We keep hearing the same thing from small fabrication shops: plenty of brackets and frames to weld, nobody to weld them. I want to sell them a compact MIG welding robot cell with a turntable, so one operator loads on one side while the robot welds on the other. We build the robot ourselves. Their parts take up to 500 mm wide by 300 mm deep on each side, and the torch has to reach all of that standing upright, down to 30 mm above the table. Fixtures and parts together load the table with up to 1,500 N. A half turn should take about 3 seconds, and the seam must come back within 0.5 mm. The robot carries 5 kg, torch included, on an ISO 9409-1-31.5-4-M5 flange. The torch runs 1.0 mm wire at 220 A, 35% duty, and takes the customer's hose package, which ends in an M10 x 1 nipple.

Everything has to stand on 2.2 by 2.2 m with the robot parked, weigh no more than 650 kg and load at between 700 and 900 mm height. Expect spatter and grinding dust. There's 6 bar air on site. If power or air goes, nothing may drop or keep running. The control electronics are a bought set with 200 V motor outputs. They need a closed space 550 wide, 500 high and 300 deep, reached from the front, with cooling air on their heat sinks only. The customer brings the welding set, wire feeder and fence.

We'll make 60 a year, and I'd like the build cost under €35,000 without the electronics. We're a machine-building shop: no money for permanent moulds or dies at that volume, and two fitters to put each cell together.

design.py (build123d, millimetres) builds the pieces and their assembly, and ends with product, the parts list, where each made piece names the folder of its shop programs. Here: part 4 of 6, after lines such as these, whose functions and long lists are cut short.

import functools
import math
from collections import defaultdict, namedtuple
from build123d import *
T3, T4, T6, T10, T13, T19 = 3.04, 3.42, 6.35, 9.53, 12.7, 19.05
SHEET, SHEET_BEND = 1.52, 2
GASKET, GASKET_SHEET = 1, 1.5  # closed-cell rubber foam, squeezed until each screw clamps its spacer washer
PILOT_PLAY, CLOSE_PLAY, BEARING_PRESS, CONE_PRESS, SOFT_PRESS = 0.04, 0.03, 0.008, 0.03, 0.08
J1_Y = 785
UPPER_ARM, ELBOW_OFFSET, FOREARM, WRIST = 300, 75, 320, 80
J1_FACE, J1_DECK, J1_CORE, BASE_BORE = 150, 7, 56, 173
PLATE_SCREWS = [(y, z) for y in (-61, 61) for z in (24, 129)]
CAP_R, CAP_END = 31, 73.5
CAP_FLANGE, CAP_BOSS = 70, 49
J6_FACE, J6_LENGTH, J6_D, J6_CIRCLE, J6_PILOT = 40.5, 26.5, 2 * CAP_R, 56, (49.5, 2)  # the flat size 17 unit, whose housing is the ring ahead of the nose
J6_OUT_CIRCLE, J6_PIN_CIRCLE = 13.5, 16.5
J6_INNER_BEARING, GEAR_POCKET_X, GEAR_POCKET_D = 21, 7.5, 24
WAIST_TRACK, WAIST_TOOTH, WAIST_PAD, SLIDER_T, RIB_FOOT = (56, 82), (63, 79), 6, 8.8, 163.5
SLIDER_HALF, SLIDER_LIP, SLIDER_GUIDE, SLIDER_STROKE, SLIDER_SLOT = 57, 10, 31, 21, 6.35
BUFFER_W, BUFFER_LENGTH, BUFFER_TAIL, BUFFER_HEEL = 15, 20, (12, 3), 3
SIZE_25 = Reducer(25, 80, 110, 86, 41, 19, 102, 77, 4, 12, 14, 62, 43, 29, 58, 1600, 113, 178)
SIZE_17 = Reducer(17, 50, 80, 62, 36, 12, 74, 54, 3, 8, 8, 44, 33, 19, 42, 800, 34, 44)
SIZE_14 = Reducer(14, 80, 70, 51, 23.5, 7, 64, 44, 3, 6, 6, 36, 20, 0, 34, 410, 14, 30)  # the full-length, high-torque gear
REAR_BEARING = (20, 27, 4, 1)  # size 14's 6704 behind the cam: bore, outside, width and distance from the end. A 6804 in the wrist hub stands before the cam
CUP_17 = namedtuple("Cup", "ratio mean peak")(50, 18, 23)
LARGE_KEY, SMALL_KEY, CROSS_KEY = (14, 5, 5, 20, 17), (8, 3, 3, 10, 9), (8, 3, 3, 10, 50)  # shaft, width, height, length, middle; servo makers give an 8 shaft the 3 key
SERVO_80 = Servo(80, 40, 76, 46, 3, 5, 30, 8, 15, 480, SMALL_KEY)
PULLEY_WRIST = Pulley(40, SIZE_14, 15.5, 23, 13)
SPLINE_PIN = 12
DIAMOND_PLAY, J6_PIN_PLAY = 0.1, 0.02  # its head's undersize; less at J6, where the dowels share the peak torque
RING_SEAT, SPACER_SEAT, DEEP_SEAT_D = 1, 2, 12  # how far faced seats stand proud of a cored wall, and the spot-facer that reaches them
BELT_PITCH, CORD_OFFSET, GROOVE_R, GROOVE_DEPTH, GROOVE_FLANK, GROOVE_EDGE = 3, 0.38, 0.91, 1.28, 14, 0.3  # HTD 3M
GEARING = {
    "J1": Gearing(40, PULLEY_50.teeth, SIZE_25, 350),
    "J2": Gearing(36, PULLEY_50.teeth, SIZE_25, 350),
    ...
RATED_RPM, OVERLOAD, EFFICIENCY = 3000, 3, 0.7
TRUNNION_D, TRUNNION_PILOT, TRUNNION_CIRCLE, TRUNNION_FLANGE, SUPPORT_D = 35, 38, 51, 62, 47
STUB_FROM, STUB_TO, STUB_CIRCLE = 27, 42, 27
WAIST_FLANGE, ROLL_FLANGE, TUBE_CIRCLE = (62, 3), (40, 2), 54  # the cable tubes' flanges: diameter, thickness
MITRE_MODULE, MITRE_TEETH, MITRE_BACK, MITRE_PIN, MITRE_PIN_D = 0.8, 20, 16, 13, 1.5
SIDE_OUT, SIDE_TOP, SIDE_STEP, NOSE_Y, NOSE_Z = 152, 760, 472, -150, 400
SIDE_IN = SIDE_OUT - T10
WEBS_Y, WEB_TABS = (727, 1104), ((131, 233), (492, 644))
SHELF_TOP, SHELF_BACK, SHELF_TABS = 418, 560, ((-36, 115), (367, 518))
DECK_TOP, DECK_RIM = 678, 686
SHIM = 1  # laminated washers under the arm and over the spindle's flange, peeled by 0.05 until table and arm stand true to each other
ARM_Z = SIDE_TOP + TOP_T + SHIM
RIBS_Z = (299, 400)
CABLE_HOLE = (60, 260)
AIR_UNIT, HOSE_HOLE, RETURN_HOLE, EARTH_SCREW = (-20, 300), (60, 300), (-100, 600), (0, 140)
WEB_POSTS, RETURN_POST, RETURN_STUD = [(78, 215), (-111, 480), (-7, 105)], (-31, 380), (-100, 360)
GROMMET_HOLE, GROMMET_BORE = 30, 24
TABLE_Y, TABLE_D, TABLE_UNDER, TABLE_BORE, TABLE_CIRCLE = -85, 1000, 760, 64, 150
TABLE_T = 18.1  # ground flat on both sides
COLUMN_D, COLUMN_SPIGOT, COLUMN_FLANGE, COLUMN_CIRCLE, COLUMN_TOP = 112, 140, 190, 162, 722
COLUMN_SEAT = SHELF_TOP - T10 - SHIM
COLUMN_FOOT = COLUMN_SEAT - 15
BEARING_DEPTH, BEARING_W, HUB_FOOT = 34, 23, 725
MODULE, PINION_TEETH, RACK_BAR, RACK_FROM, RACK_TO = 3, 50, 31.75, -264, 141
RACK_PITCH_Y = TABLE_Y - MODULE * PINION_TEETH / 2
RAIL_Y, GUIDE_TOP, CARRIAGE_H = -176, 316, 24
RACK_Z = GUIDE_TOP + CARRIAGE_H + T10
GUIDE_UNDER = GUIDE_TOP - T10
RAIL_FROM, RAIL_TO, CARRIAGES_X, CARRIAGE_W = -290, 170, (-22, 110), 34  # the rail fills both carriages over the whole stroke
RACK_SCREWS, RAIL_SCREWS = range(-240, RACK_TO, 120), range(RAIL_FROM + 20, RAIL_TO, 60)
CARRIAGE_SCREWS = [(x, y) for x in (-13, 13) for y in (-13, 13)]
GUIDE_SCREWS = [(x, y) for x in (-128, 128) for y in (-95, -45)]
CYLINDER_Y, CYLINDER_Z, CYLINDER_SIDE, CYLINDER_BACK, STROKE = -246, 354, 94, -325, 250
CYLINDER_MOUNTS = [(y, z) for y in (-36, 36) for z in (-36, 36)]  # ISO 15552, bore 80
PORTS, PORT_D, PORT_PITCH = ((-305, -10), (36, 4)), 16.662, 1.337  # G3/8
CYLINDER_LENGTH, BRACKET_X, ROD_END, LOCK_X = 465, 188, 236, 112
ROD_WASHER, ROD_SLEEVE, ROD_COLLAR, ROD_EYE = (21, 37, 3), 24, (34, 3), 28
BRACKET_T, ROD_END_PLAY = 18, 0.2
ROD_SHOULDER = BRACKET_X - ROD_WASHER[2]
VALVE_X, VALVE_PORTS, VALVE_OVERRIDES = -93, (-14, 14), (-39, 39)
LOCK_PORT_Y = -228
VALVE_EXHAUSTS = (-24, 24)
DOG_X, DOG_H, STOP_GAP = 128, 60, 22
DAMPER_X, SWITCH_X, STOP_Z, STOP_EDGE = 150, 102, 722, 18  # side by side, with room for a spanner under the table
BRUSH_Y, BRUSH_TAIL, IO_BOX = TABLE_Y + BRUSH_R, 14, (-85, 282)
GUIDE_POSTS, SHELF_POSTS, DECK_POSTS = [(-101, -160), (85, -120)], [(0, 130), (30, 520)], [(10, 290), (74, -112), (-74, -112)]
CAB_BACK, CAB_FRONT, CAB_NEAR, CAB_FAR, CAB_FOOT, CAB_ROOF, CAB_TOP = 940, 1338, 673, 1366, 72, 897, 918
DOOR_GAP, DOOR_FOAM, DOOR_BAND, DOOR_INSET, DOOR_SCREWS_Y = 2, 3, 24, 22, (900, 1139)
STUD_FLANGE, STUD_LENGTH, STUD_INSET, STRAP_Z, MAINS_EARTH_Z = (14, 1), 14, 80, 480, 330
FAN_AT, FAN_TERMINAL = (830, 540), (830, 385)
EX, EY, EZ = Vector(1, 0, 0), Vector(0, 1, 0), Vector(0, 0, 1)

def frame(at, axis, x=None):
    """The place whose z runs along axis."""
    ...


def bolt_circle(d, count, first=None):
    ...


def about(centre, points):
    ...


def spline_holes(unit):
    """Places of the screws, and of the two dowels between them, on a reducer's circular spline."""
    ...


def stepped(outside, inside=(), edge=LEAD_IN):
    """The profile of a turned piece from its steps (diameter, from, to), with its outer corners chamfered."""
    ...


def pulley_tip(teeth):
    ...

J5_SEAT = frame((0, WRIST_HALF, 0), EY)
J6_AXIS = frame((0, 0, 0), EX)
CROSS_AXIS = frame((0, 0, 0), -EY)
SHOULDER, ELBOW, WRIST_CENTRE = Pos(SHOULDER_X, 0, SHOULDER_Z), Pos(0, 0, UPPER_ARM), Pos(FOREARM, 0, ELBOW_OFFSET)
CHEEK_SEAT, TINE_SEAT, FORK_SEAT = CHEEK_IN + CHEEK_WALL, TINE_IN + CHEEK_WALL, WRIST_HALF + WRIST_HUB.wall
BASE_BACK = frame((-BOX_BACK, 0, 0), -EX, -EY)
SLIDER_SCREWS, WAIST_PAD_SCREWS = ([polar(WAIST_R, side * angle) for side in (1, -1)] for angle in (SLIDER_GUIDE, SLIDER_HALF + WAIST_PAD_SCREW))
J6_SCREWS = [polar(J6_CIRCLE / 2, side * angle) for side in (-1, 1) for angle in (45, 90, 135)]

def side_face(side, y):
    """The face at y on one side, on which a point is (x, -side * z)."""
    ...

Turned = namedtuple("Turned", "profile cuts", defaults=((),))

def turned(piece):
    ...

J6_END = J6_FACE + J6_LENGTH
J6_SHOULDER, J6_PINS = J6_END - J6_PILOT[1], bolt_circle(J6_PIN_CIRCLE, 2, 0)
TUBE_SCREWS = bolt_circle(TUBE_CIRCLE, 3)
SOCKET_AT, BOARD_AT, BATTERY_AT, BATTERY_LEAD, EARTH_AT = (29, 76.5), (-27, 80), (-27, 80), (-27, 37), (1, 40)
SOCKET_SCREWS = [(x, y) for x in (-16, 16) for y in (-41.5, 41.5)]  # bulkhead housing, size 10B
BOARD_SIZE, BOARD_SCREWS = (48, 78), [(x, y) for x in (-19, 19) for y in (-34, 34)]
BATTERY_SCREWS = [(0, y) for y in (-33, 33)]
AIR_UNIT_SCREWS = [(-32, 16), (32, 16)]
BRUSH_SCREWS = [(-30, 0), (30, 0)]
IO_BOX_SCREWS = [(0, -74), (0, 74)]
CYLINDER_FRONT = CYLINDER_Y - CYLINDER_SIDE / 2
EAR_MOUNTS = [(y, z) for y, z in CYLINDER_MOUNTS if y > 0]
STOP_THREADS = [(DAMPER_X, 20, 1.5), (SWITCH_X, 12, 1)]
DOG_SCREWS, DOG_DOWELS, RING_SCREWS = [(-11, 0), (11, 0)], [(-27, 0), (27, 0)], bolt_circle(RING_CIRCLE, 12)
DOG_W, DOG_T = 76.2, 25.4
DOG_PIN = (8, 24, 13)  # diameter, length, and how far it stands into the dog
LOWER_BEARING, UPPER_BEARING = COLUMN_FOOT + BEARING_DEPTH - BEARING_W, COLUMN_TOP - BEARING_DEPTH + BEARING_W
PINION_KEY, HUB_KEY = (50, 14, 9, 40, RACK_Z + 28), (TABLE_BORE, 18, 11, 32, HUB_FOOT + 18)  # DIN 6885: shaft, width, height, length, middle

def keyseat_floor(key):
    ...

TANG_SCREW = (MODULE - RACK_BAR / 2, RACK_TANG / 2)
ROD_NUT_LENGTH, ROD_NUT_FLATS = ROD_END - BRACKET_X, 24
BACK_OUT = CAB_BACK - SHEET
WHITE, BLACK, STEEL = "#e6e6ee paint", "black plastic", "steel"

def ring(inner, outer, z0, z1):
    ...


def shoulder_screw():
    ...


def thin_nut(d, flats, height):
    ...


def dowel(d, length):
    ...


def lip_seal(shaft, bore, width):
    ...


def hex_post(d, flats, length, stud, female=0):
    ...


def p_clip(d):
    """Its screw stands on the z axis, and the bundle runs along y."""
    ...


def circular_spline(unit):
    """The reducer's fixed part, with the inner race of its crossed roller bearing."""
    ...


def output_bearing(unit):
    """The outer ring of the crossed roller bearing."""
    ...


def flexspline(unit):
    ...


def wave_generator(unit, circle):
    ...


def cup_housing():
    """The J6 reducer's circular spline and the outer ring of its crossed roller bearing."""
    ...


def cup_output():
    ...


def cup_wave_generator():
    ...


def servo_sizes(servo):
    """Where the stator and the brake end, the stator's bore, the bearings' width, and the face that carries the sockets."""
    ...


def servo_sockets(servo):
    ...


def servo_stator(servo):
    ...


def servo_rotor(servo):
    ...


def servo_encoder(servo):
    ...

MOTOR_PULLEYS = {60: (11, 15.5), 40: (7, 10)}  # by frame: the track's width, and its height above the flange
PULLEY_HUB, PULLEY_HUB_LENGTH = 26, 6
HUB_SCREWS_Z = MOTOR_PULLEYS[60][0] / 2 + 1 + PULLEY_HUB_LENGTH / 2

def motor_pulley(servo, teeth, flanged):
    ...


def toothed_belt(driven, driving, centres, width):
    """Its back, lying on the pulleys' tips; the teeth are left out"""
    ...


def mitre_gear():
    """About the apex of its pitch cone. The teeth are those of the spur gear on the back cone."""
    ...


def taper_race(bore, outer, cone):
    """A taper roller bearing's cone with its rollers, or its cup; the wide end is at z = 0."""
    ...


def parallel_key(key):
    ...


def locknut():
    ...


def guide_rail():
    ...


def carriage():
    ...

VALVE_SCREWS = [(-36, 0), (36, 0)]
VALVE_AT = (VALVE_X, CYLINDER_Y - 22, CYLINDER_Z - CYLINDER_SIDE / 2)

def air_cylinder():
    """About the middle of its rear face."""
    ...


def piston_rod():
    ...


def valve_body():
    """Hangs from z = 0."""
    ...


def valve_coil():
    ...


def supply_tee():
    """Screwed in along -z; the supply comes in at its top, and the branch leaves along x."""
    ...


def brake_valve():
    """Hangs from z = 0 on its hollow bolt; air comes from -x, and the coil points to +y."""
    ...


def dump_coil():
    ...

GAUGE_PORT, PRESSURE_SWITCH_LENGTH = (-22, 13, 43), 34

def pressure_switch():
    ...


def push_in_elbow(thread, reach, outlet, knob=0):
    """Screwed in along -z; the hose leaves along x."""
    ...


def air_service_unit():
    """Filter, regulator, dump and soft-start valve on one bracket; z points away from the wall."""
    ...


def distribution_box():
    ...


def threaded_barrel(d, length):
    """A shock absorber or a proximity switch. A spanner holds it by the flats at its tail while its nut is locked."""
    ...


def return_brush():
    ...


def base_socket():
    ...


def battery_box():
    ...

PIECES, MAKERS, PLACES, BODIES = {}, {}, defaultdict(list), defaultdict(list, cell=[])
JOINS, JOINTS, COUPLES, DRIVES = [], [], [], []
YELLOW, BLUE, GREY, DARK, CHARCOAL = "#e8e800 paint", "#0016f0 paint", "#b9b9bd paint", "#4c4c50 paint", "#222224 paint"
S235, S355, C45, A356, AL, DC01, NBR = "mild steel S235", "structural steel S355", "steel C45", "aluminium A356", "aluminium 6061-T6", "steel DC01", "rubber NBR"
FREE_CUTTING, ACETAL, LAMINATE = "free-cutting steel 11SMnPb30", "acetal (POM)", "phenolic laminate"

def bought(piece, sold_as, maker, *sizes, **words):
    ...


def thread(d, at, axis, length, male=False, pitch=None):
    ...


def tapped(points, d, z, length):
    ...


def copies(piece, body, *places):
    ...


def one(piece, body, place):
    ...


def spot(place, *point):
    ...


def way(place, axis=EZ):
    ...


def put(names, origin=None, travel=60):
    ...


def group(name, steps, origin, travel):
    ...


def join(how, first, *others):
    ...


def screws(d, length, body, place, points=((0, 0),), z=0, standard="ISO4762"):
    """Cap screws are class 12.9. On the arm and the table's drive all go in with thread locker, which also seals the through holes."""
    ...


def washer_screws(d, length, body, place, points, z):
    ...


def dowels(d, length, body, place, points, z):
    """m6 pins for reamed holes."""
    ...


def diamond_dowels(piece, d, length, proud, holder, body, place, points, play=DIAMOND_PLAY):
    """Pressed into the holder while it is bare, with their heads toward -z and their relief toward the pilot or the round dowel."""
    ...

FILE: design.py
def shims(piece, outer, place, points):
    bought(piece, f"laminated shim washer 10.5x{outer}x{SHIM}, peeled in layers of 0.05", ring, 10.5, outer, 0, SHIM, material="stainless steel 304", finish=STEEL)
    return put(copies(piece, "cell", *[place * Pos(x, y, 0) for x, y in points]), EZ, 40)


def from_aside(step, aside):
    """A step's screws one by one: each is lifted out, and leaves by the moves that aside gives for its number."""
    return [{"put": [name], "path": [[step["travel"] * v for v in step["from"]], *aside(k)]} for k, name in enumerate(step["put"])]


def ball_bearing(number, inner_body, outer_body, place):
    bore, outer, width, split_at = {"686": (6, 13, 5, 8.2), "688": (8, 16, 5, 10.6), "6804": (20, 32, 7, 23.8), "6807": (35, 47, 7, 39)}[number]
    sold_as, words = (f"BEARING {number}", {}) if number != "6807" else ("sealed ball bearing 6807-2RS 35x47x7", {"finish": STEEL, "grams": 14})
    inner = bought(f"Bearing {number} inner ring", sold_as, ring, bore, split_at, 0, width, **words)
    outside = bought(f"Bearing {number} outer ring", sold_as, ring, split_at + 0.06, outer, 0, width, **words)
    return [one(inner, inner_body, place), one(outside, outer_body, place)]


def seal(shaft, bore, width, housing, body, place, origin):
    """Drawn as fitted, without its oversize in the bore and on the shaft"""
    size = f"{shaft}x{bore}x{width}"
    name = one(bought(f"Lip seal {size}", f"rotary shaft seal {size} NBR", lip_seal, shaft, bore, width, material=NBR, finish="black rubber"), body, place)
    join("press", name, housing)
    return put(name, origin)


POSTS = {}


def tie_post(name, length, body, place):
    piece = bought(f"Tie post {length}", f"hexagon spacer M4x{length} with stud", hex_post, 4, 7, length, 5, material=AL, finish="aluminium", threads=[thread(4, (0, 0, 0), -EZ, 5, True)])
    POSTS[name] = one(piece, body, place)
    return put(POSTS[name], way(place), 10)


CLIPS = {}


def clip_post(name, length, d, body, place):
    """The post goes in with its link; the clip for a bundle of d is screwed to it once the harness is laid."""
    female = min(length - 3, 8)
    threads = [thread(4, (0, 0, 0), -EZ, 6, True), thread(4, (0, 0, length), -EZ, female)]
    piece = bought(f"Clip post {length}", f"hexagon spacer M4x{length}, male and female", hex_post, 4, 7, length, 6, female, material=FREE_CUTTING, finish="zinc steel", threads=threads)
    clip, top = bought(f"Cable clip {d}", f"rubber-lined steel P-clip DIN 3016, {d} mm, for M4", p_clip, d, finish="zinc steel", grams=4), place * Pos(0, 0, length)
    CLIPS[name] = one(clip, body, top), d, body, top
    return put(one(piece, body, place), way(place), 10)


def buffers(piece, body, places, heel=0):
    return [step for at in places for step in (put(one(piece, body, at * Plane.XZ.offset(-BUFFER_W / 2).location), way(at), 15), screws(4, 8, body, at, z=heel + BUFFER_TAIL[1], standard="ISO7380"))]


def waist_stop():
    trough = ARM * Pos(0, 0, J1_FACE)
    cushions = copies("Waist pad", "cell", *[trough * turn * Rot(0, 0, SLIDER_HALF) for turn in (Pos(), Pos(0, 0, WAIST_PAD) * Rot(180, 0, 0))])
    guide = bought("Shoulder screw", "low-head shoulder screw 6x9 M5", shoulder_screw, material=C45, finish="blackened steel", threads=[thread(5, (0, 0, 0), -EZ, 7, True)])
    return [
        put(cushions, EZ, 20),
        screws(4, 12, "cell", trough, WAIST_PAD_SCREWS, WAIST_PAD, "ISO7380"),
        put(one("Waist stop", "cell", trough), EZ, 20),
        put(copies(guide, "cell", *[trough * Pos(x, y, 0) for x, y in SLIDER_SCREWS]), EZ, 30),
    ]


def key_in(key, body, place):
    _, width, height, length, middle = key
    piece = bought(f"Key {width}x{height}", f"round-ended parallel key {width}x{height}x{length}", parallel_key, (*key[:4], 0), material=C45, finish=STEEL)
    return one(piece, body, place * Pos(0, 0, middle))


EARTH_SCREWS = {}


def earth_screw(name, body, place):
    """A screw of its own for a ring terminal, on a serrated washer and bare metal."""
    washer = bought("Earth lock washer", "serrated lock washer DIN 6798 A4.3", ring, 4.3, 8, 0, 0.5, material="spring steel", finish="zinc steel")
    steps = [put(one(washer, body, place), way(place), 10), screws(4, 6 if name == "plate" else 8, body, place, z=1.3)]
    EARTH_SCREWS[name] = steps[1]["put"][0], place
    return steps


STUDS = {}


def lock_washer(place):
    piece = bought("Frame lock washer", "serrated lock washer DIN 6798 A6.4", ring, 6.4, 11, 0, 0.7, material="spring steel", finish="zinc steel")
    return put(one(piece, "cell", place), way(place), 20)


def earth_stud(name, panel):
    """The stud is welded on before coating, and masked; washer, ring terminal and nut follow on its bare flange."""
    place, (flange, seat) = AT_STUDS[name], STUD_FLANGE
    shape, threads = Turned(stepped([(flange, 0, seat), (6, seat, STUD_LENGTH)])), [thread(6, (0, 0, seat), EZ, STUD_LENGTH - seat, True)]
    STUDS[name] = one(bought("Earth stud", f"flanged earthing weld stud M6x{STUD_LENGTH}, coppered", turned, shape, material=S235, finish="copper", threads=threads), "cell", place)
    join("weld", panel, STUDS[name])
    nut = one(bought("Nut M6", "ISO4032 M6", thin_nut, 6, 10, 5.2), "cell", place * Pos(0, 0, seat + 1.5))
    return [put(STUDS[name], way(place), 20), lock_washer(place * Pos(0, 0, seat)), put(nut, way(place), 20)]


def hinge(name, on, moves, place, axis=EZ, span=None):
    JOINTS.append({"name": name, "type": "hinge", "on": on, "moves": moves, "at": spot(place), "axis": way(place, axis), **({"range": list(span)} if span else {})})


def reducer(axis, unit, pulley, parent, child, link, place):
    """Bolts a strain wave unit into the link that it moves."""
    sold_as = f"strain wave reducer size {unit.size}, {unit.ratio}:1, with crossed roller bearing"

    def part(name, share, body, maker, *sizes, **words):
        return one(bought(f"Size {unit.size} {name}", sold_as, maker, unit, *sizes, finish=STEEL, grams=round(share * unit.grams), **words), body, place)

    names = [
        part("circular spline", 0.35, parent, circular_spline, threads=tapped(spline_holes(unit)[0], unit.screw, 0, -11)),
        part("crossed roller bearing", 0.32, child, output_bearing),
        part("flexspline", 0.14, child, flexspline, threads=tapped(TUBE_SCREWS * (unit is SIZE_25), 3, -unit.length, 3.6)),
        part("wave generator", 0.19, f"{axis} input", wave_generator, pulley.circle, threads=tapped(bolt_circle(pulley.circle, 3), 3, -1.5, -7)),
    ]
    if not unit.bore:
        journal, seat, width, inset = REAR_BEARING
        ends, race = (inset - unit.length, inset + width - unit.length), (journal + seat) / 2
        for name, body, *sizes in (("inner", f"{axis} input", journal, race), ("outer", child, race + 0.06, seat)):
            names.append(one(bought(f"Size {unit.size} rear bearing {name} ring", sold_as, ring, *sizes, *ends, finish=STEEL, grams=3), body, place))
    COUPLES.append({"follows": f"{axis} input", "drive": axis, "ratio": -unit.ratio, "between": [names[3], names[2]], "unit": True})
    length = 25 if unit is SIZE_14 else 30
    steps = [put(names, way(place)), screws(unit.screw, length, child, place, bolt_circle(unit.out_circle, unit.count), -unit.step)]
    if unit is not SIZE_17:
        width = 3 if unit is SIZE_14 else 5  # sizes that only the reducer's maker sells
        steps.append(seal(unit.inner, unit.outer, width, link, child, place * Pos(0, 0, unit.screw - unit.step), way(place)))
    return steps, names


def with_tube(axis, piece, body, place, steps, names):
    """The same, with the cable tube fitted to the unit first."""
    tube = one(piece, body, place)
    join("press", tube, names[2])
    fixing = [screws(3, 6, body, place * Rot(180, 0, 0), TUBE_SCREWS, SIZE_25.length + WAIST_FLANGE[1])] if axis == "J1" else []
    return group(f"{axis} reducer", [put(names), put(tube, way(place, -EZ), 90), *fixing], way(place), 90) + steps[1:]


def spline_pins(unit, holder, body, place):
    return diamond_dowels(f"Dowel {unit.screw}x{SPLINE_PIN}", unit.screw, SPLINE_PIN, SPLINE_PIN / 2, holder, body, place, spline_holes(unit)[1])


def hub_on(piece, hub, body, place, pressed=()):
    unit, top, name = hub.reducer, hub.wall + hub.thick, one(piece, body, place)
    return [
        *group(piece.lower(), [put(name), put(spline_pins(unit, name, body, place), way(place, -EZ), 20), *pressed], way(place), 60),
        screws(unit.screw, 20, body, place, spline_holes(unit)[0], top),
        screws(hub.screw, 10, body, place, bolt_circle(hub.circle, hub.count), top),
    ]


def through_wall(unit, wall, length, body, place):
    """Bolts a circular spline to a casting, with washers on its faced seat."""
    return washer_screws(unit.screw, length, body, place, spline_holes(unit)[0], wall + RING_SEAT)


def pulley_on(axis, piece, pulley, place):
    name = one(piece, f"{axis} input", place)
    seat, length = (pulley.end, 35) if pulley.reducer.bore else (pulley.end - 4, 25)
    return [put(name, way(place)), screws(3, length, f"{axis} input", place, bolt_circle(pulley.circle, 3), seat)], name


def support(parent, child, link, place):
    """The undriven side of a joint: first what goes into the moving link, then the trunnion."""
    rings = ball_bearing("6807", parent, child, place * Pos(0, 0, -23))
    trunnion = one("Trunnion", parent, place)
    join("press", rings[1], link)
    join("press", rings[0], trunnion)
    inside = [put(rings, way(place)), seal(TRUNNION_D, SUPPORT_D, 7, link, child, place * Pos(0, 0, -16), way(place))]
    return inside, [put(trunnion, way(place)), screws(4, 10, parent, place, bolt_circle(TRUNNION_CIRCLE, 4), 4)]


def stock_pulley(servo, teeth, key, shaft, body, place, height, flanged=True):
    """A key carries the torque. Two set screws in a hub beside the belt lock the large pulleys, and retaining compound the small ones."""
    at, hubbed = place * Pos(0, 0, height), key is LARGE_KEY
    seats = [(EX, keyseat_floor(key) + key[2]), (EY, servo.shaft / 2)] * hubbed
    threads = [thread(4, outward * (PULLEY_HUB / 2) + EZ * HUB_SCREWS_Z, -outward, PULLEY_HUB / 2 - seat) for outward, seat in seats]
    sold_as = f"{'flanged' if flanged else 'plain'} timing pulley HTD 3M, {teeth} teeth, bore {servo.shaft} with keyway"
    piece = bought(f"Motor pulley {teeth}T bore {servo.shaft}" if flanged else "Cross shaft pulley", sold_as, motor_pulley, servo, teeth, flanged, material=C45 if hubbed else AL, finish=STEEL if hubbed else "aluminium", threads=threads)
    name = one(piece, body, at)
    if not hubbed:
        join("glue", name, shaft)
    locks = [screws(4, 5, body, at * frame(outward * (seat + 5) + EZ * HUB_SCREWS_Z, outward), standard="ISO4026") for outward, seat in seats]
    return [put(key_in(key, body, place), way(place, EX), 6), put(name, way(place), 25), *locks], name


SOCKETS = {}


def rating(servo, gearing):
    """What the motor gives through belt and reducer, or what the reducer bears if that is less."""
    unit = gearing.reducer
    torque = servo.watts / (RATED_RPM * math.pi / 30) * gearing.driven_teeth / gearing.teeth * unit.ratio * EFFICIENCY
    return {"rated": round(min(torque, unit.mean), 1), "peak": round(min(OVERLOAD * torque, unit.peak), 1), "speed": gearing.speed}


def belt_drive(axis, servo, body, place, plate_piece, fixing, driven, driven_at, driven_joint=None):
    """A servo on its plate, and its belt to the driven pulley."""
    sold_as = f"AC servo motor 200 V {servo.watts} W with keyed shaft, 24 V brake and 17-bit multi-turn encoder"
    end, brake_end, bore, width, _ = servo_sizes(servo)

    def part(name, share, finish, maker, *sizes):
        return bought(f"Servo {servo.watts} W {name}", sold_as, maker, *sizes, finish=finish, grams=round(share * servo.grams))

    stator = one(part("stator", 0.46, CHARCOAL, servo_stator, servo), body, place)
    rotor = one(part("rotor", 0.17, STEEL, servo_rotor, servo), f"{axis} rotor", place)
    bearings = copies(part("bearing", 0.02, STEEL, ring, servo.shaft + 0.04, bore, 0, width), body, place * Pos(0, 0, end), place * Pos(0, 0, -1 - width))
    brake = one(part("brake", 0.27, DARK, ring, servo.shaft + 0.4, servo.frame - 4, brake_end, end), body, place)
    encoder = one(part("encoder", 0.06, "#c0281e plastic", servo_encoder, servo), body, place)
    SOCKETS[axis] = [{"on": encoder, "at": spot(place, *at), "out": way(place, EX), "row": way(place, EY)} for at in servo_sockets(servo)]
    gearing, height = GEARING[axis], MOTOR_PULLEYS[servo.frame][-1]
    tip, driven_tip = pulley_tip(gearing.teeth), pulley_tip(gearing.driven_teeth)
    pulley_steps, pulley = stock_pulley(servo, gearing.teeth, servo.key, rotor, f"{axis} rotor", place, height)
    bench = [
        put(one(plate_piece, body, place)),
        put([stator, rotor, *bearings, brake, encoder], way(place, -EZ)),
        screws(servo.screw, 14 if servo.frame == 60 else 8, body, place * Rot(180, 0, 0), bolt_circle(servo.circle, 4), servo.flange),
        *pulley_steps,
    ]
    other = (place.inverse() * driven_at).position
    centres = math.hypot(other.X, other.Y)
    length = BELT_PITCH * round((2 * centres + math.pi * (tip + driven_tip + 4 * CORD_OFFSET) / 2 + (tip - driven_tip) ** 2 / (4 * centres)) / BELT_PITCH)
    belt_width = 9 if servo.frame == 60 else 6
    piece = bought(f"{axis} belt", f"toothed belt {length}-3M-{belt_width}", toothed_belt, driven_tip, tip, centres, belt_width, material="rubber CR", finish="black rubber")
    belt = one(piece, body, place * frame((other.X, other.Y, height), EZ, (-other.X, -other.Y, 0)))
    hinge(f"{axis} rotor", body, f"{axis} rotor", place)
    COUPLES.append({"follows": f"{axis} rotor", "drive": driven_joint or f"{axis} input", "between": [pulley, driven], "belt": belt})
    DRIVES.append({"joint": axis, "by": [stator, rotor], **rating(servo, gearing), "brake": True})
    # The endless belt is slipped over both pulleys, and the motor slid to tension it
    return [*group(f"{axis} motor", bench, way(place, -EZ if axis in ("J1", "J4") else EZ), 140), fixing, {"put": [belt], "in_place": "wound"}]


ARM = Pos(0, J1_Y, ARM_Z) * Rot(0, 0, -90)

AT_J2 = ARM * SHOULDER
AT_J3 = AT_J2 * ELBOW
AT_J5 = AT_J3 * WRIST_CENTRE
AT_FLANGE = AT_J5 * Pos(WRIST, 0, 0)
AT_PLATE = ARM * BASE_BACK * Pos(0, 0, GASKET)
AT_BOARD = AT_PLATE * Pos(*BOARD_AT, -8) * Rot(0, 180, 0)
AT_TABLE = Pos(0, TABLE_Y, 0)
AT_VALVE = Pos(VALVE_AT)
AT_TEE, AT_BRAKE_VALVE = AT_VALVE * frame((0, 22, -10), EY), Pos(LOCK_X, LOCK_PORT_Y, VALVE_AT[2])
AT_AIR_UNIT = frame((AIR_UNIT[0], WEBS_Y[1] + T10, AIR_UNIT[1]), EY, -EX)
AT_IO_BOX = Pos(*IO_BOX, DECK_TOP)
AT_THROTTLES = [frame((x, CYLINDER_FRONT, CYLINDER_Z + z), -EY, EX * (1 if x < 0 else -1)) for x, z in PORTS]
AT_VALVE_ELBOWS = [AT_VALVE * frame((x, -22, -10), -EY, EZ) for x in VALVE_PORTS]
AT_COILS = [AT_VALVE * Pos(x, 0, 0) for x in (-71.5, 71.5)]
AT_STOPS = frame((0, TABLE_Y - DOG_T / 2 - STOP_GAP, 0), -EY)
AT_PRESSURE_SWITCH = AT_AIR_UNIT * frame(GAUGE_PORT, -EX)
AT_FAN, AT_FAN_TERMINAL = (frame((BACK_OUT, *at), -EX, -EZ) for at in (FAN_AT, FAN_TERMINAL))
AT_STUDS = {name: frame((CAB_FRONT - STUD_INSET, CAB_FAR - SHEET, z), -EY, -EZ) for name, z in (("mains", MAINS_EARTH_Z), ("wall", STRAP_Z))}
AT_STUDS["door"] = frame((CAB_FRONT + DOOR_GAP, CAB_FAR - STUD_INSET, STRAP_Z), -EX, -EZ)


def upright(x):
    """A plate standing in the y-z plane, from x onward."""
    return Plane.YZ.offset(x).location


def behind(x, z):
    """A place on the back of the pedestal."""
    return frame((x, WEBS_Y[1] + T10, z), EY)


def build_pedestal():
    floor = one("Floor plate", "cell", Pos())
    near, far = copies("Side plate", "cell", upright(-SIDE_OUT), upright(SIDE_IN))
    webs = copies("Web", "cell", *[Plane.XZ.offset(-y - T10).location for y in WEBS_Y])
    shelf_plate, deck_plate, top = one("Shelf", "cell", Pos(0, 0, SHELF_TOP - T10)), one("Deck", "cell", Pos(0, 0, DECK_TOP - T10)), one("Top plate", "cell", Pos(0, 0, SIDE_TOP))
    cleats = copies("Cleat", "cell", *[Pos(x, 0, GUIDE_UNDER + T13) for x, _ in GUIDE_SCREWS[::2]])
    ribs = copies("Cylinder rib", "cell", *[Pos(0, 0, z) for z in RIBS_Z])
    end, ear = one("Cylinder end plate", "cell", upright(CYLINDER_BACK - T6)), one("Cylinder ear", "cell", upright(SIDE_IN))
    stops = copies("Stop block", "cell", AT_STOPS, AT_STOPS * Pos(0, 0, T19) * Rot(0, 180, 0))
    # MIG fillet welds, and plug welds in the slots
    join("weld", near, floor, *webs, shelf_plate, deck_plate, top, cleats[0], *ribs, stops[1])
    join("weld", far, floor, *webs, shelf_plate, deck_plate, top, cleats[1], ear, stops[0])
    join("weld", end, *ribs)
    join("weld", deck_plate, *stops)
    return [
        put(floor), put(near, EZ), put([*webs, shelf_plate], EX, 30), put(far, EX), put(cleats, -EY, 120), put(deck_plate, EZ, 120), put(top, EZ),
        put(ribs, -EX), put(end, -EX), put(ear, EX), put(stops, EZ),
    ]


def build_spindle():
    housing = one("Spindle housing", "cell", AT_TABLE)
    shaft, pinion, hub = (one(piece, "table", AT_TABLE) for piece in ("Spindle shaft", "Pinion", "Table hub"))
    races = []
    for number, bore, outer, place in (("32012", 60, 95, frame((0, 0, UPPER_BEARING), -EZ)), ("32011", 55, 90, Pos(0, 0, LOWER_BEARING))):
        sold_as = f"taper roller bearing {number} {bore}x{outer}x{BEARING_W}"
        cone = one(bought(f"Bearing {number} cone", sold_as, taper_race, bore, outer, True, finish=STEEL, grams=380), "table", AT_TABLE * place)
        cup = one(bought(f"Bearing {number} cup", sold_as, taper_race, bore, outer, False, finish=STEEL, grams=190), "cell", AT_TABLE * place)
        join("press", cone, shaft)
        join("press", cup, housing)
        races.append([cone, cup])
    keys = [key_in(key, "table", AT_TABLE) for key in (PINION_KEY, HUB_KEY)]
    nut = bought("Spindle locknut", "self-locking bearing nut KM9 M45x1.5", locknut, material=C45, finish=STEEL, threads=[thread(45, (0, 0, 10), -EZ, 10, pitch=1.5)])
    join("press", hub, shaft)
    disc = AT_TABLE * Pos(0, 0, TABLE_UNDER)
    dog = AT_TABLE * frame((DOG_X, 0, TABLE_UNDER), -EZ)
    hinge("table", "cell", "table", AT_TABLE * Pos(0, 0, UPPER_BEARING), span=(0, 180))
    bolts = bolt_circle(COLUMN_CIRCLE, 8, 0)
    spindle = [
        *group("spindle housing", [put(housing), shims("Spindle shim", 20, AT_TABLE * Pos(0, 0, COLUMN_SEAT), bolts)], -EZ, 350),
        *from_aside(screws(10, 25, "cell", AT_TABLE, bolts, SHELF_TOP) | {"travel": 45}, lambda k: [[math.copysign(100, bolts[k][0]) - bolts[k][0], 0, 0], [0, -250, 0]]),
        put(races[0], EZ),
        seal(72, 95, 10, housing, "cell", AT_TABLE * frame((0, 0, COLUMN_TOP), -EZ), EZ),
        put(shaft, EZ, 420),
        put(races[1], -EZ, 110),
        {"put": [keys[0]], "path": [[8, 0, 0], [0, 0, -70]]},
        seal(68, 90, 10, housing, "cell", AT_TABLE * Pos(0, 0, COLUMN_FOOT), -EZ) | {"travel": 90},
        put(keys[1], EX, 20),
        put(hub, EZ),
    ]
    meshing = [put(pinion, -EZ, 100) | {"aside": {"Carriage-1": [-60, 0, 0]}}, put(one(nut, "table", AT_TABLE * Pos(0, 0, RACK_Z - 10)), -EZ)]
    d, length, proud = DOG_PIN
    top, pins = one("Table", "table", disc), dowels(d, length, "table", dog, DOG_DOWELS[1:], proud - length)  # the round one stands where the absorbers strike
    join("press", top, *pins)
    pins += diamond_dowels(f"Diamond dowel {d}x{length}", *DOG_PIN, top, "table", dog * Rot(180, 0, 0), DOG_DOWELS[:1])
    bench = [put(top), put(pins, -EZ), put(one("Stop dog", "table", dog), -EZ), screws(8, 70, "table", dog, DOG_SCREWS, DOG_H)]
    bench += [put(one("Contact ring", "table", disc * Pos(0, 0, -T3)), -EZ, 80), screws(5, 12, "table", disc * Rot(180, 0, 0), RING_SCREWS, T3)]
    return spindle, meshing, [*group("table top", bench, EZ, 120), screws(12, 25, "table", disc, bolt_circle(TABLE_CIRCLE, 8, 0), TABLE_T - 12.5)]


def build_table_drive(meshing):
    guide = f"linear guide size 15, rail {RAIL_TO - RAIL_FROM} with two carriages"
    under_rack = frame((0, RAIL_Y, RACK_Z - T10), -EZ)
    carrier, bracket = one("Rack carrier", "rack", Pos(0, RAIL_Y, RACK_Z - T10)), one("Rod bracket", "rack", upright(BRACKET_X))
    join("weld", carrier, bracket)
    rack = one("Rack", "rack", Pos(0, RACK_PITCH_Y, RACK_Z))
    blocks = copies(bought("Carriage", guide, carriage, finish=STEEL, grams=180, threads=tapped(CARRIAGE_SCREWS, 4, 0, 8)), "cell", *[Pos(x, RAIL_Y, GUIDE_TOP) for x in CARRIAGES_X])
    bench = [
        put(carrier), put(bracket, EX), put(rack, EZ),
        screws(10, 35, "rack", frame((BRACKET_X, RACK_PITCH_Y, RACK_Z), EX), [TANG_SCREW], BRACKET_T),
        screws(6, 14, "rack", under_rack, [(x, 0) for x in RACK_SCREWS], -6.2),
        put(one(bought("Guide rail", guide, guide_rail, finish=STEEL, grams=610), "rack", Pos(0, RAIL_Y, RACK_Z - T10)), -EZ),
        screws(4, 16, "rack", under_rack, [(x, 0) for x in RAIL_SCREWS], 9.5),
        *[put(name, -EX, x - RAIL_FROM + 40) for name, x in zip(blocks[::-1], CARRIAGES_X[::-1])],
    ]
    sold_as = f"pneumatic cylinder ISO 15552, bore 80, stroke {STROKE}, with spring-applied rod brake 5000 N for stops in motion"
    half, axis = CYLINDER_SIDE / 2, frame((CYLINDER_BACK, CYLINDER_Y, CYLINDER_Z), EX)
    threads = [thread(10, (x, y, z), inward, 17) for x, inward in ((0, EX), (CYLINDER_LENGTH, -EX)) for y, z in CYLINDER_MOUNTS]
    threads += tapped(about((VALVE_X - CYLINDER_BACK, VALVE_AT[1] - CYLINDER_Y), VALVE_SCREWS), 4, -half, 7)
    threads += [thread(PORT_D, (x - CYLINDER_BACK, -half, z), EY, 10, pitch=PORT_PITCH) for x, z in PORTS]
    threads.append(thread(10, (LOCK_X - CYLINDER_BACK, LOCK_PORT_Y - CYLINDER_Y, -half), EZ, 10, pitch=1))
    cylinder = one(bought("Air cylinder", sold_as, air_cylinder, finish=WHITE, grams=6200, threads=threads), "cell", Pos(axis.position))
    rod_thread = thread(20, (0, 0, ROD_SHOULDER - CYLINDER_BACK), EZ, ROD_END - ROD_SHOULDER - 1, True, 1.5)
    piston = one(bought("Piston rod", sold_as, piston_rod, finish="chrome", grams=2200, threads=[rod_thread]), "rack", axis)
    valve_name = "5/3 solenoid air valve, spring centred, pressure centre (both ports fed, both exhausts shut), 24 V 1.5 W"
    valve_threads = [thread(10, (x, -22, -10), EY, 9, pitch=1) for x in VALVE_PORTS] + [thread(10, (x, 22, -10), -EY, 9, pitch=1) for x in (0, *VALVE_EXHAUSTS)]
    silencer = bought("Exhaust silencer", "sintered bronze exhaust silencer M10x1", hex_post, 10, 13, 8, 7, finish="brass", grams=8, threads=[thread(10, (0, 0, 0), -EZ, 7, True, 1)])
    valve = [one(bought("Air valve", valve_name, valve_body, finish=WHITE, grams=160, threads=valve_threads), "cell", AT_VALVE)]
    valve += copies(bought("Valve coil", valve_name, valve_coil, finish=BLACK, grams=60), "cell", *AT_COILS)
    throttle = bought("Throttle elbow", "one-way throttle elbow G3/8 for 8 mm hose", push_in_elbow, PORT_D, 22, 32, 12, finish=BLACK, grams=45, threads=[thread(PORT_D, (0, 0, 0), -EZ, 8, True, PORT_PITCH)])
    elbow = bought("Valve elbow", "push-in elbow M10x1 for 8 mm hose", push_in_elbow, 10, 25, 23, finish=BLACK, grams=15, threads=[thread(10, (0, 0, 0), -EZ, 8, True, 1)])
    tee = bought("Supply tee", "swivel push-in run tee M10x1 for 8 mm hose, branch 6 mm", supply_tee, finish=BLACK, grams=18, threads=[thread(10, (0, 0, 0), -EZ, 8, True, 1)])
    release = bought("Brake valve", "3/2 solenoid air valve on a banjo bolt, vents without current, 24 V 1.5 W, with lead", brake_valve, finish=BLACK, grams=70, threads=[thread(10, (0, 0, 0), EZ, 8, True, 1)])
    gap = SIDE_IN - CYLINDER_BACK - CYLINDER_LENGTH
    shim = bought("Cylinder shim", "laminated shim washer 10.5x20x5, peeled to the gap", ring, 10.5, 20, 0, gap, material="stainless steel 304", finish=STEEL)
    travel = math.pi * MODULE * PINION_TEETH / 2
    JOINTS.append({"name": "rack", "type": "slide", "on": "cell", "moves": "rack", "at": spot(axis), "axis": list(EX), "range": [0, round(travel, 2)]})
    COUPLES.append({"follows": "rack", "drive": "table", "ratio": round(travel / 180, 5), "between": [rack, "Pinion-1"]})
    # 6 bar gives 3016 N out and 2721 N in, on a radius of 75; "rated" is the pull less 12% of friction.
    # Without current or air the rod brake closes: it stops the loaded table's 15 J within 8 mm of the rod, or 6 degrees, even against full pressure.
    # Between strokes the valve's centre keeps both chambers at 6 bar, and the brake holds the 295 N on the rod's area. So every stroke, from an end or from
    # midway, exhausts a full chamber through its throttle: about 3 s for the half turn, and 7 to 20 J into an absorber of 65.
    DRIVES.append({"joint": "table", "by": [cylinder, piston], "rated": 180, "peak": 226, "speed": 60, "brake": True})
    PIECES["Rod nut"]["threads"] = [thread(20, (0, 0, 0), EZ, ROD_NUT_LENGTH, pitch=1.5)]
    steps = [
        put([cylinder, piston], -EY, 150),
        screws(10, 20, "cell", frame((CYLINDER_BACK - T6, CYLINDER_Y, CYLINDER_Z), -EX), CYLINDER_MOUNTS, standard="ISO7380"),
        put(copies(shim, "cell", *[axis * Pos(y, z, CYLINDER_LENGTH) for y, z in EAR_MOUNTS]), EY, 25),
        screws(10, 25, "cell", frame((SIDE_OUT, CYLINDER_Y, CYLINDER_Z), EX), EAR_MOUNTS, standard="ISO7380"),
        put(one(bought("Rod washer", "ISO7089 M20", ring, *ROD_WASHER[:2], 0, ROD_WASHER[2]), "rack", axis * Pos(0, 0, ROD_SHOULDER - CYLINDER_BACK)), EX),
        *group("rack slide", bench, EX, 500),
        put(one("Rod nut", "rack", frame((BRACKET_X, CYLINDER_Y, CYLINDER_Z), EX)), EX),
        *meshing,
        {"put": [one("Guide shelf", "cell", Pos(0, 0, GUIDE_UNDER))], "path": [[0, 0, -30], [0, -300, 0]]},
        screws(4, 16, "cell", frame((0, RAIL_Y, GUIDE_UNDER), -EZ), [p for x in CARRIAGES_X for p in about((x, 0), CARRIAGE_SCREWS)]),
        screws(8, 25, "cell", frame((0, 0, GUIDE_UNDER), -EZ), [(x, -y) for x, y in GUIDE_SCREWS]),
        put(valve, -EZ),
        put(copies(silencer, "cell", *[AT_VALVE * frame((x, 22, -10), EY) for x in VALVE_EXHAUSTS]), EY, 20),
        put(one(tee, "cell", AT_TEE), EY, 20),
        screws(4, 25, "cell", AT_VALVE * Rot(180, 0, 0), VALVE_SCREWS, 20),
        put(one(release, "cell", AT_BRAKE_VALVE), -EZ, 20),
        put(copies(throttle, "cell", *AT_THROTTLES) + copies(elbow, "cell", *AT_VALVE_ELBOWS), -EY, 20),
    ]
    PIECES["Stop block"]["threads"] = [thread(d, (x, STOP_Z, 0), EZ, T19, pitch=pitch) for x, d, pitch in STOP_THREADS]
    for piece, name, (x, d, pitch), gap, length, flats, height in (
        ("Shock absorber", "shock absorber M20x1.5, 65 J a stroke, with stop collar", STOP_THREADS[0], 0, 95, 30, 10),
        ("End switch", "inductive proximity switch M12x1, 4 mm range, 24 V PNP", STOP_THREADS[1], 1.5, 55, 18, 6),
    ):
        bought(piece, name, threaded_barrel, d, length, finish="chrome", grams=round(d * d * length / 250), threads=[thread(d, (0, 0, length), -EZ, length, True, pitch)])
        nut = bought(f"Thin nut M{d}", f"ISO4035 M{d}x{pitch}", thin_nut, d, flats, height)
        steps.append(put(copies(piece, "cell", *[AT_STOPS * Pos(side * x, STOP_Z, gap - STOP_GAP) for side in (1, -1)]), -EY))
        steps.append(put(copies(nut, "cell", *[AT_STOPS * Pos(side * x, STOP_Z, T19) for side in (1, -1)]), -EY))
    brush = Pos(0, BRUSH_Y, DECK_TOP)
    shape = Turned(stepped([(GROMMET_HOLE + 8, -T10 - 3, -T10), (GROMMET_HOLE, -T10, 0), (GROMMET_HOLE + 8, 0, 3)], [(GROMMET_BORE, -T10 - 3, 3)], 1))
    grommet = bought("Grommet", f"rubber grommet {GROMMET_BORE}x{GROMMET_HOLE} for 10 mm plate", turned, shape, material=NBR, finish="black rubber")
    threads = [thread(8, (0, 0, 0), -EZ, 9, True), thread(8, (0, 0, 25), -EZ, 12)]
    insulator = bought("Return insulator", "stand-off insulator 25, M8 stud and insert", hex_post, 8, 30, 25, 9, 12, finish="#8a2a1c plastic", grams=45, threads=threads)
    sold_as = "air filter regulator, 6 bar, with soft-start and dump valve that vents without current, 24 V 2 W"
    air_unit = bought("Air service unit", sold_as, air_service_unit, finish=GREY, grams=520, threads=[thread(10, GAUGE_PORT, EX, 10, pitch=1)]), bought("Dump coil", sold_as, dump_coil, finish=BLACK, grams=60)
    sensor = bought("Pressure switch", "air pressure switch M10x1, closes at 5 bar, 24 V, with lead", pressure_switch, finish=STEEL, grams=35, threads=[thread(10, (0, 0, 0), -EZ, 8, True, 1)])
    through = [Pos(*CABLE_HOLE, z) for z in (SHELF_TOP, DECK_TOP)] + [frame((x, y + T10, z), EY) for x, z in (HOSE_HOLE, RETURN_HOLE) for y in WEBS_Y]
    return steps + [
        put(one(bought("Return brush", "sprung welding return brush 400 A in insulated holder, with lead", return_brush, finish="copper", grams=650), "cell", brush), EZ),
        screws(8, 16, "cell", brush, BRUSH_SCREWS, 8),
        lock_washer(behind(*EARTH_SCREW)),
        screws(6, 10, "cell", behind(*EARTH_SCREW), z=1.5),
        {"put": copies(grommet, "cell", *through), "in_place": "opened"},  # each is folded into its hole and springs open
        put(one(insulator, "cell", behind(*RETURN_STUD)), EY),
        screws(8, 12, "cell", behind(*RETURN_STUD), z=28),
        *[tie_post(f"web {k}", 20, "cell", behind(*at)) for k, at in enumerate(WEB_POSTS)],
        *from_aside(tie_post("return", 70, "cell", frame((*RETURN_POST, DECK_TOP - T10), -EZ)), lambda _: [[-70, 0, 0], [0, -650, 0]]),
        put(one(bought("Distribution box", "M8 distribution box, 6 ports, 24 V, M12 trunk socket", distribution_box, finish=BLACK, grams=110), "cell", AT_IO_BOX), EZ),
        screws(4, 12, "cell", AT_IO_BOX, IO_BOX_SCREWS, 5),
        put([one(piece, "cell", AT_AIR_UNIT) for piece in air_unit], EY),
        screws(5, 12, "cell", AT_AIR_UNIT, AIR_UNIT_SCREWS, 4),
        put(one(sensor, "cell", AT_PRESSURE_SWITCH), way(AT_PRESSURE_SWITCH), 20),
        *[tie_post(f"guide {k}", 25, "cell", frame((*at, GUIDE_UNDER), -EZ)) for k, at in enumerate(GUIDE_POSTS)],
        *[tie_post(f"shelf {k}", 60, "cell", frame((*at, SHELF_TOP - T10), -EZ)) for k, at in enumerate(SHELF_POSTS)],
        *[tie_post(f"deck {k}", 25, "cell", Pos(*at, DECK_TOP)) for k, at in enumerate(DECK_POSTS)],
    ]


def build_wrist():
    wrist, along, cross = one("Wrist", "wrist", AT_J5), AT_J5 * J6_AXIS, AT_J5 * CROSS_AXIS

    def mitre(shaft, body, place):
        gear = one(bought("Mitre gear", f"mitre bevel gear module {MITRE_MODULE}, {MITRE_TEETH} teeth, hardened, with pin hole", mitre_gear, material=C45, finish=STEEL), body, place)
        pin = bought("Gear pin", f"coiled spring pin ISO 8750 {MITRE_PIN_D}x12", dowel, MITRE_PIN_D + SOFT_PRESS, 12, material="spring steel", finish=STEEL)
        pin = one(pin, body, place * frame((-6, 0, MITRE_PIN), EX))
        join("press", pin, gear, shaft)
        return gear, put(pin, way(place, EX), 30)

    shaft = one("Input shaft", "J6 input", along)
    inner, outer = (ball_bearing("686", "J6 input", "wrist", along * Pos(0, 0, z)) for z in (J6_INNER_BEARING, J6_FACE - 5))
    join("press", shaft, inner[0], outer[0])
    join("press", wrist, inner[1], outer[1])
    driven_gear, pinning = mitre(shaft, "J6 input", along)
    sold_as = "strain wave reducer size 17 flat (short cup) type, 62 x 26.5, 50:1, with crossed roller bearing"
    cup = [
        one(bought("Flange circular spline", sold_as, cup_housing, finish=YELLOW, grams=280), "wrist", along),
        one(bought("Flange flexspline", sold_as, cup_output, finish=STEEL, grams=115, threads=tapped(bolt_circle(J6_OUT_CIRCLE, 6), 3, J6_END, -7.5)), "flange", along),
        one(bought("Flange wave generator", sold_as, cup_wave_generator, finish=STEEL, grams=65), "J6 input", along),
    ]
    join("glue", cup[2], shaft)  # a sliding fit: the flat carries the torque, and medium-strength retaining compound takes up the play
    flange = one("Tool flange", "flange", along)
    pins = diamond_dowels("Dowel 3x8", 3, 8, 4, flange, "flange", along * Pos(0, 0, J6_END), J6_PINS, J6_PIN_PLAY)
    cap = one("Wrist cap", "wrist", along)
    steps = [
        put(wrist),
        *group("J6 input shaft", [put(shaft), put(inner, way(along, -EZ)), put(outer, way(along))], way(along), 70),
        {"put": [driven_gear], "path": [way(along, EZ * -10.5), way(along, EX * 50)]},
        pinning,
        put(cup, way(along)),
        put(cap, way(along)),
        screws(3, 35, "wrist", along, J6_SCREWS, CAP_FLANGE),
        seal(25, 35, 4, cap, "wrist", along * frame((0, 0, CAP_END), -EZ), way(along)),
        *group("tool flange", [put(flange), put(pins, way(along, -EZ), 20)], way(along), 60),
        screws(3, 10, "flange", along, bolt_circle(J6_OUT_CIRCLE, 6), J6_END + 4),
        *reducer("J5", SIZE_14, PULLEY_WRIST, "forearm", "wrist", wrist, AT_J5 * J5_SEAT)[0],
    ]
    turning = cross * Rot(0, 0, 180 / MITRE_TEETH)
    stub, cross_shaft = one("Wrist stub", "wrist", cross), one("Cross shaft", "cross shaft", turning)
    inner, outer = (ball_bearing("688", "cross shaft", "wrist", cross * Pos(0, 0, z)) for z in (STUB_FROM, STUB_TO - 5))
    join("press", cross_shaft, inner[0], outer[0])
    join("press", stub, inner[1], outer[1])
    driving_gear, pinning = mitre(cross_shaft, "cross shaft", turning)
    bench = [put(cross_shaft), put(inner, way(cross)), put(stub, way(cross)), put(outer, way(cross)), put(driving_gear, way(cross, -EZ), 20), pinning]
    rings = ball_bearing("6807", "wrist", "forearm", cross * Pos(0, 0, FORK_SEAT - 7))
    join("press", rings[0], stub)
    join("press", rings[1], "Forearm-1")
    pulley_steps, pulley = stock_pulley(SERVO_80, GEARING["J6"].driven_teeth, CROSS_KEY, cross_shaft, "cross shaft", turning, FORK_SEAT + MOTOR_PULLEYS[40][-1], flanged=False)  # the belt slides on from its side
    COUPLES.append({"follows": "J6 input", "drive": "J6", "ratio": -CUP_17.ratio, "between": [cup[2], cup[1]], "unit": True})
    COUPLES.append({"follows": "cross shaft", "drive": "J6 input", "ratio": -1, "between": [driving_gear, driven_gear]})
    side = [*group("cross shaft", bench, way(cross), 60), screws(3, 20, "wrist", cross, bolt_circle(STUB_CIRCLE, 4), STUB_TO), put(rings, way(cross)), *pulley_steps]
    return steps, side, pulley


def gasket_on(piece, body, place, face, d, points, on="Base-1", gap=GASKET):
    """A self-adhesive gasket, drawn at its free thickness, and the captive washers that limit its squeeze."""
    washer = bought(f"Spacer washer M{d}", f"spacer washer {d + 0.2}x{2 * d}x{gap}", ring, d + 0.2, 2 * d, 0, gap, material="stainless steel 304", finish=STEEL)
    gasket = one(piece, body, place)
    washers = copies(washer, body, *[face * Pos(x, y, 0) for x, y in points])
    join("glue", gasket, on if body == "cell" else f"{body.capitalize()}-1")
    join("press", gasket, *washers)
    return [put(gasket, way(face), 30), put(washers, way(face), 30)]


def side_covers(cover, pieces, gasket, body, place, turn):
    steps = []
    for side, piece in zip((-1, 1), pieces):
        face, points = place * side_face(side, cover.rim), [(x, -side * z) for x, z in cover.screws]
        steps += [
            *gasket_on(gasket, body, place * side_face(-1, -side * cover.rim - GASKET_SHEET * (side > 0)), face, cover.screw, points),
            put(one(piece, body, place * Pos(0, side * (cover.rim + GASKET), 0) * (turn if side > 0 else Pos())), way(face), 30),
            screws(cover.screw, 4 * cover.screw, body, face, points, GASKET + cover.seat),
        ]
    return steps


def build_connector_plate():
    out, inside = way(AT_PLATE), AT_PLATE * Rot(0, 180, 0)
    socket, battery, earth = AT_PLATE * Pos(*SOCKET_AT, T3), AT_PLATE * Pos(*BATTERY_AT, T3), AT_PLATE * frame(EARTH_AT, -EZ)
    threads = [thread(3, (0, 0, 0), -EZ, 3, True), thread(3, (0, 0, 8), -EZ, 6)]
    standoff = bought("Board standoff", "hexagon spacer M3x8, male and female", hex_post, 3, 5, 8, 3, 6, material="brass C360", finish="brass", threads=threads)
    bench = [
        put(one("Connector plate", "cell", AT_PLATE)),
        put(one(bought("Base socket", "heavy-duty bulkhead socket with clip-in inserts, 2 x 12 poles 250 V 10 A, 25 poles 50 V 4 A, and earth", base_socket, finish=GREY, grams=170), "cell", socket), out),
        screws(3, 8, "cell", socket, SOCKET_SCREWS, 4),
        put(one(bought("Battery box", "sealed battery box with four AA cells, 6 V, with leads", battery_box, finish=BLACK, grams=130), "cell", battery), out),
        screws(3, 8, "cell", battery, BATTERY_SCREWS, 4),
        put(copies(standoff, "cell", *[AT_BOARD * Pos(x, y, -8) for x, y in BOARD_SCREWS]), way(inside), 10),
        put(one("Junction board", "cell", AT_BOARD), way(inside)),
        screws(3, 6, "cell", AT_BOARD, BOARD_SCREWS, 1.6),
        *earth_screw("plate", "cell", earth),
    ]
    gasket = gasket_on("Connector gasket", "cell", ARM * BASE_BACK, ARM * BASE_BACK, 4, PLATE_SCREWS)
    return [*gasket, *group("connector plate", bench, out, 50), screws(4, 10, "cell", AT_PLATE, PLATE_SCREWS, T3)]
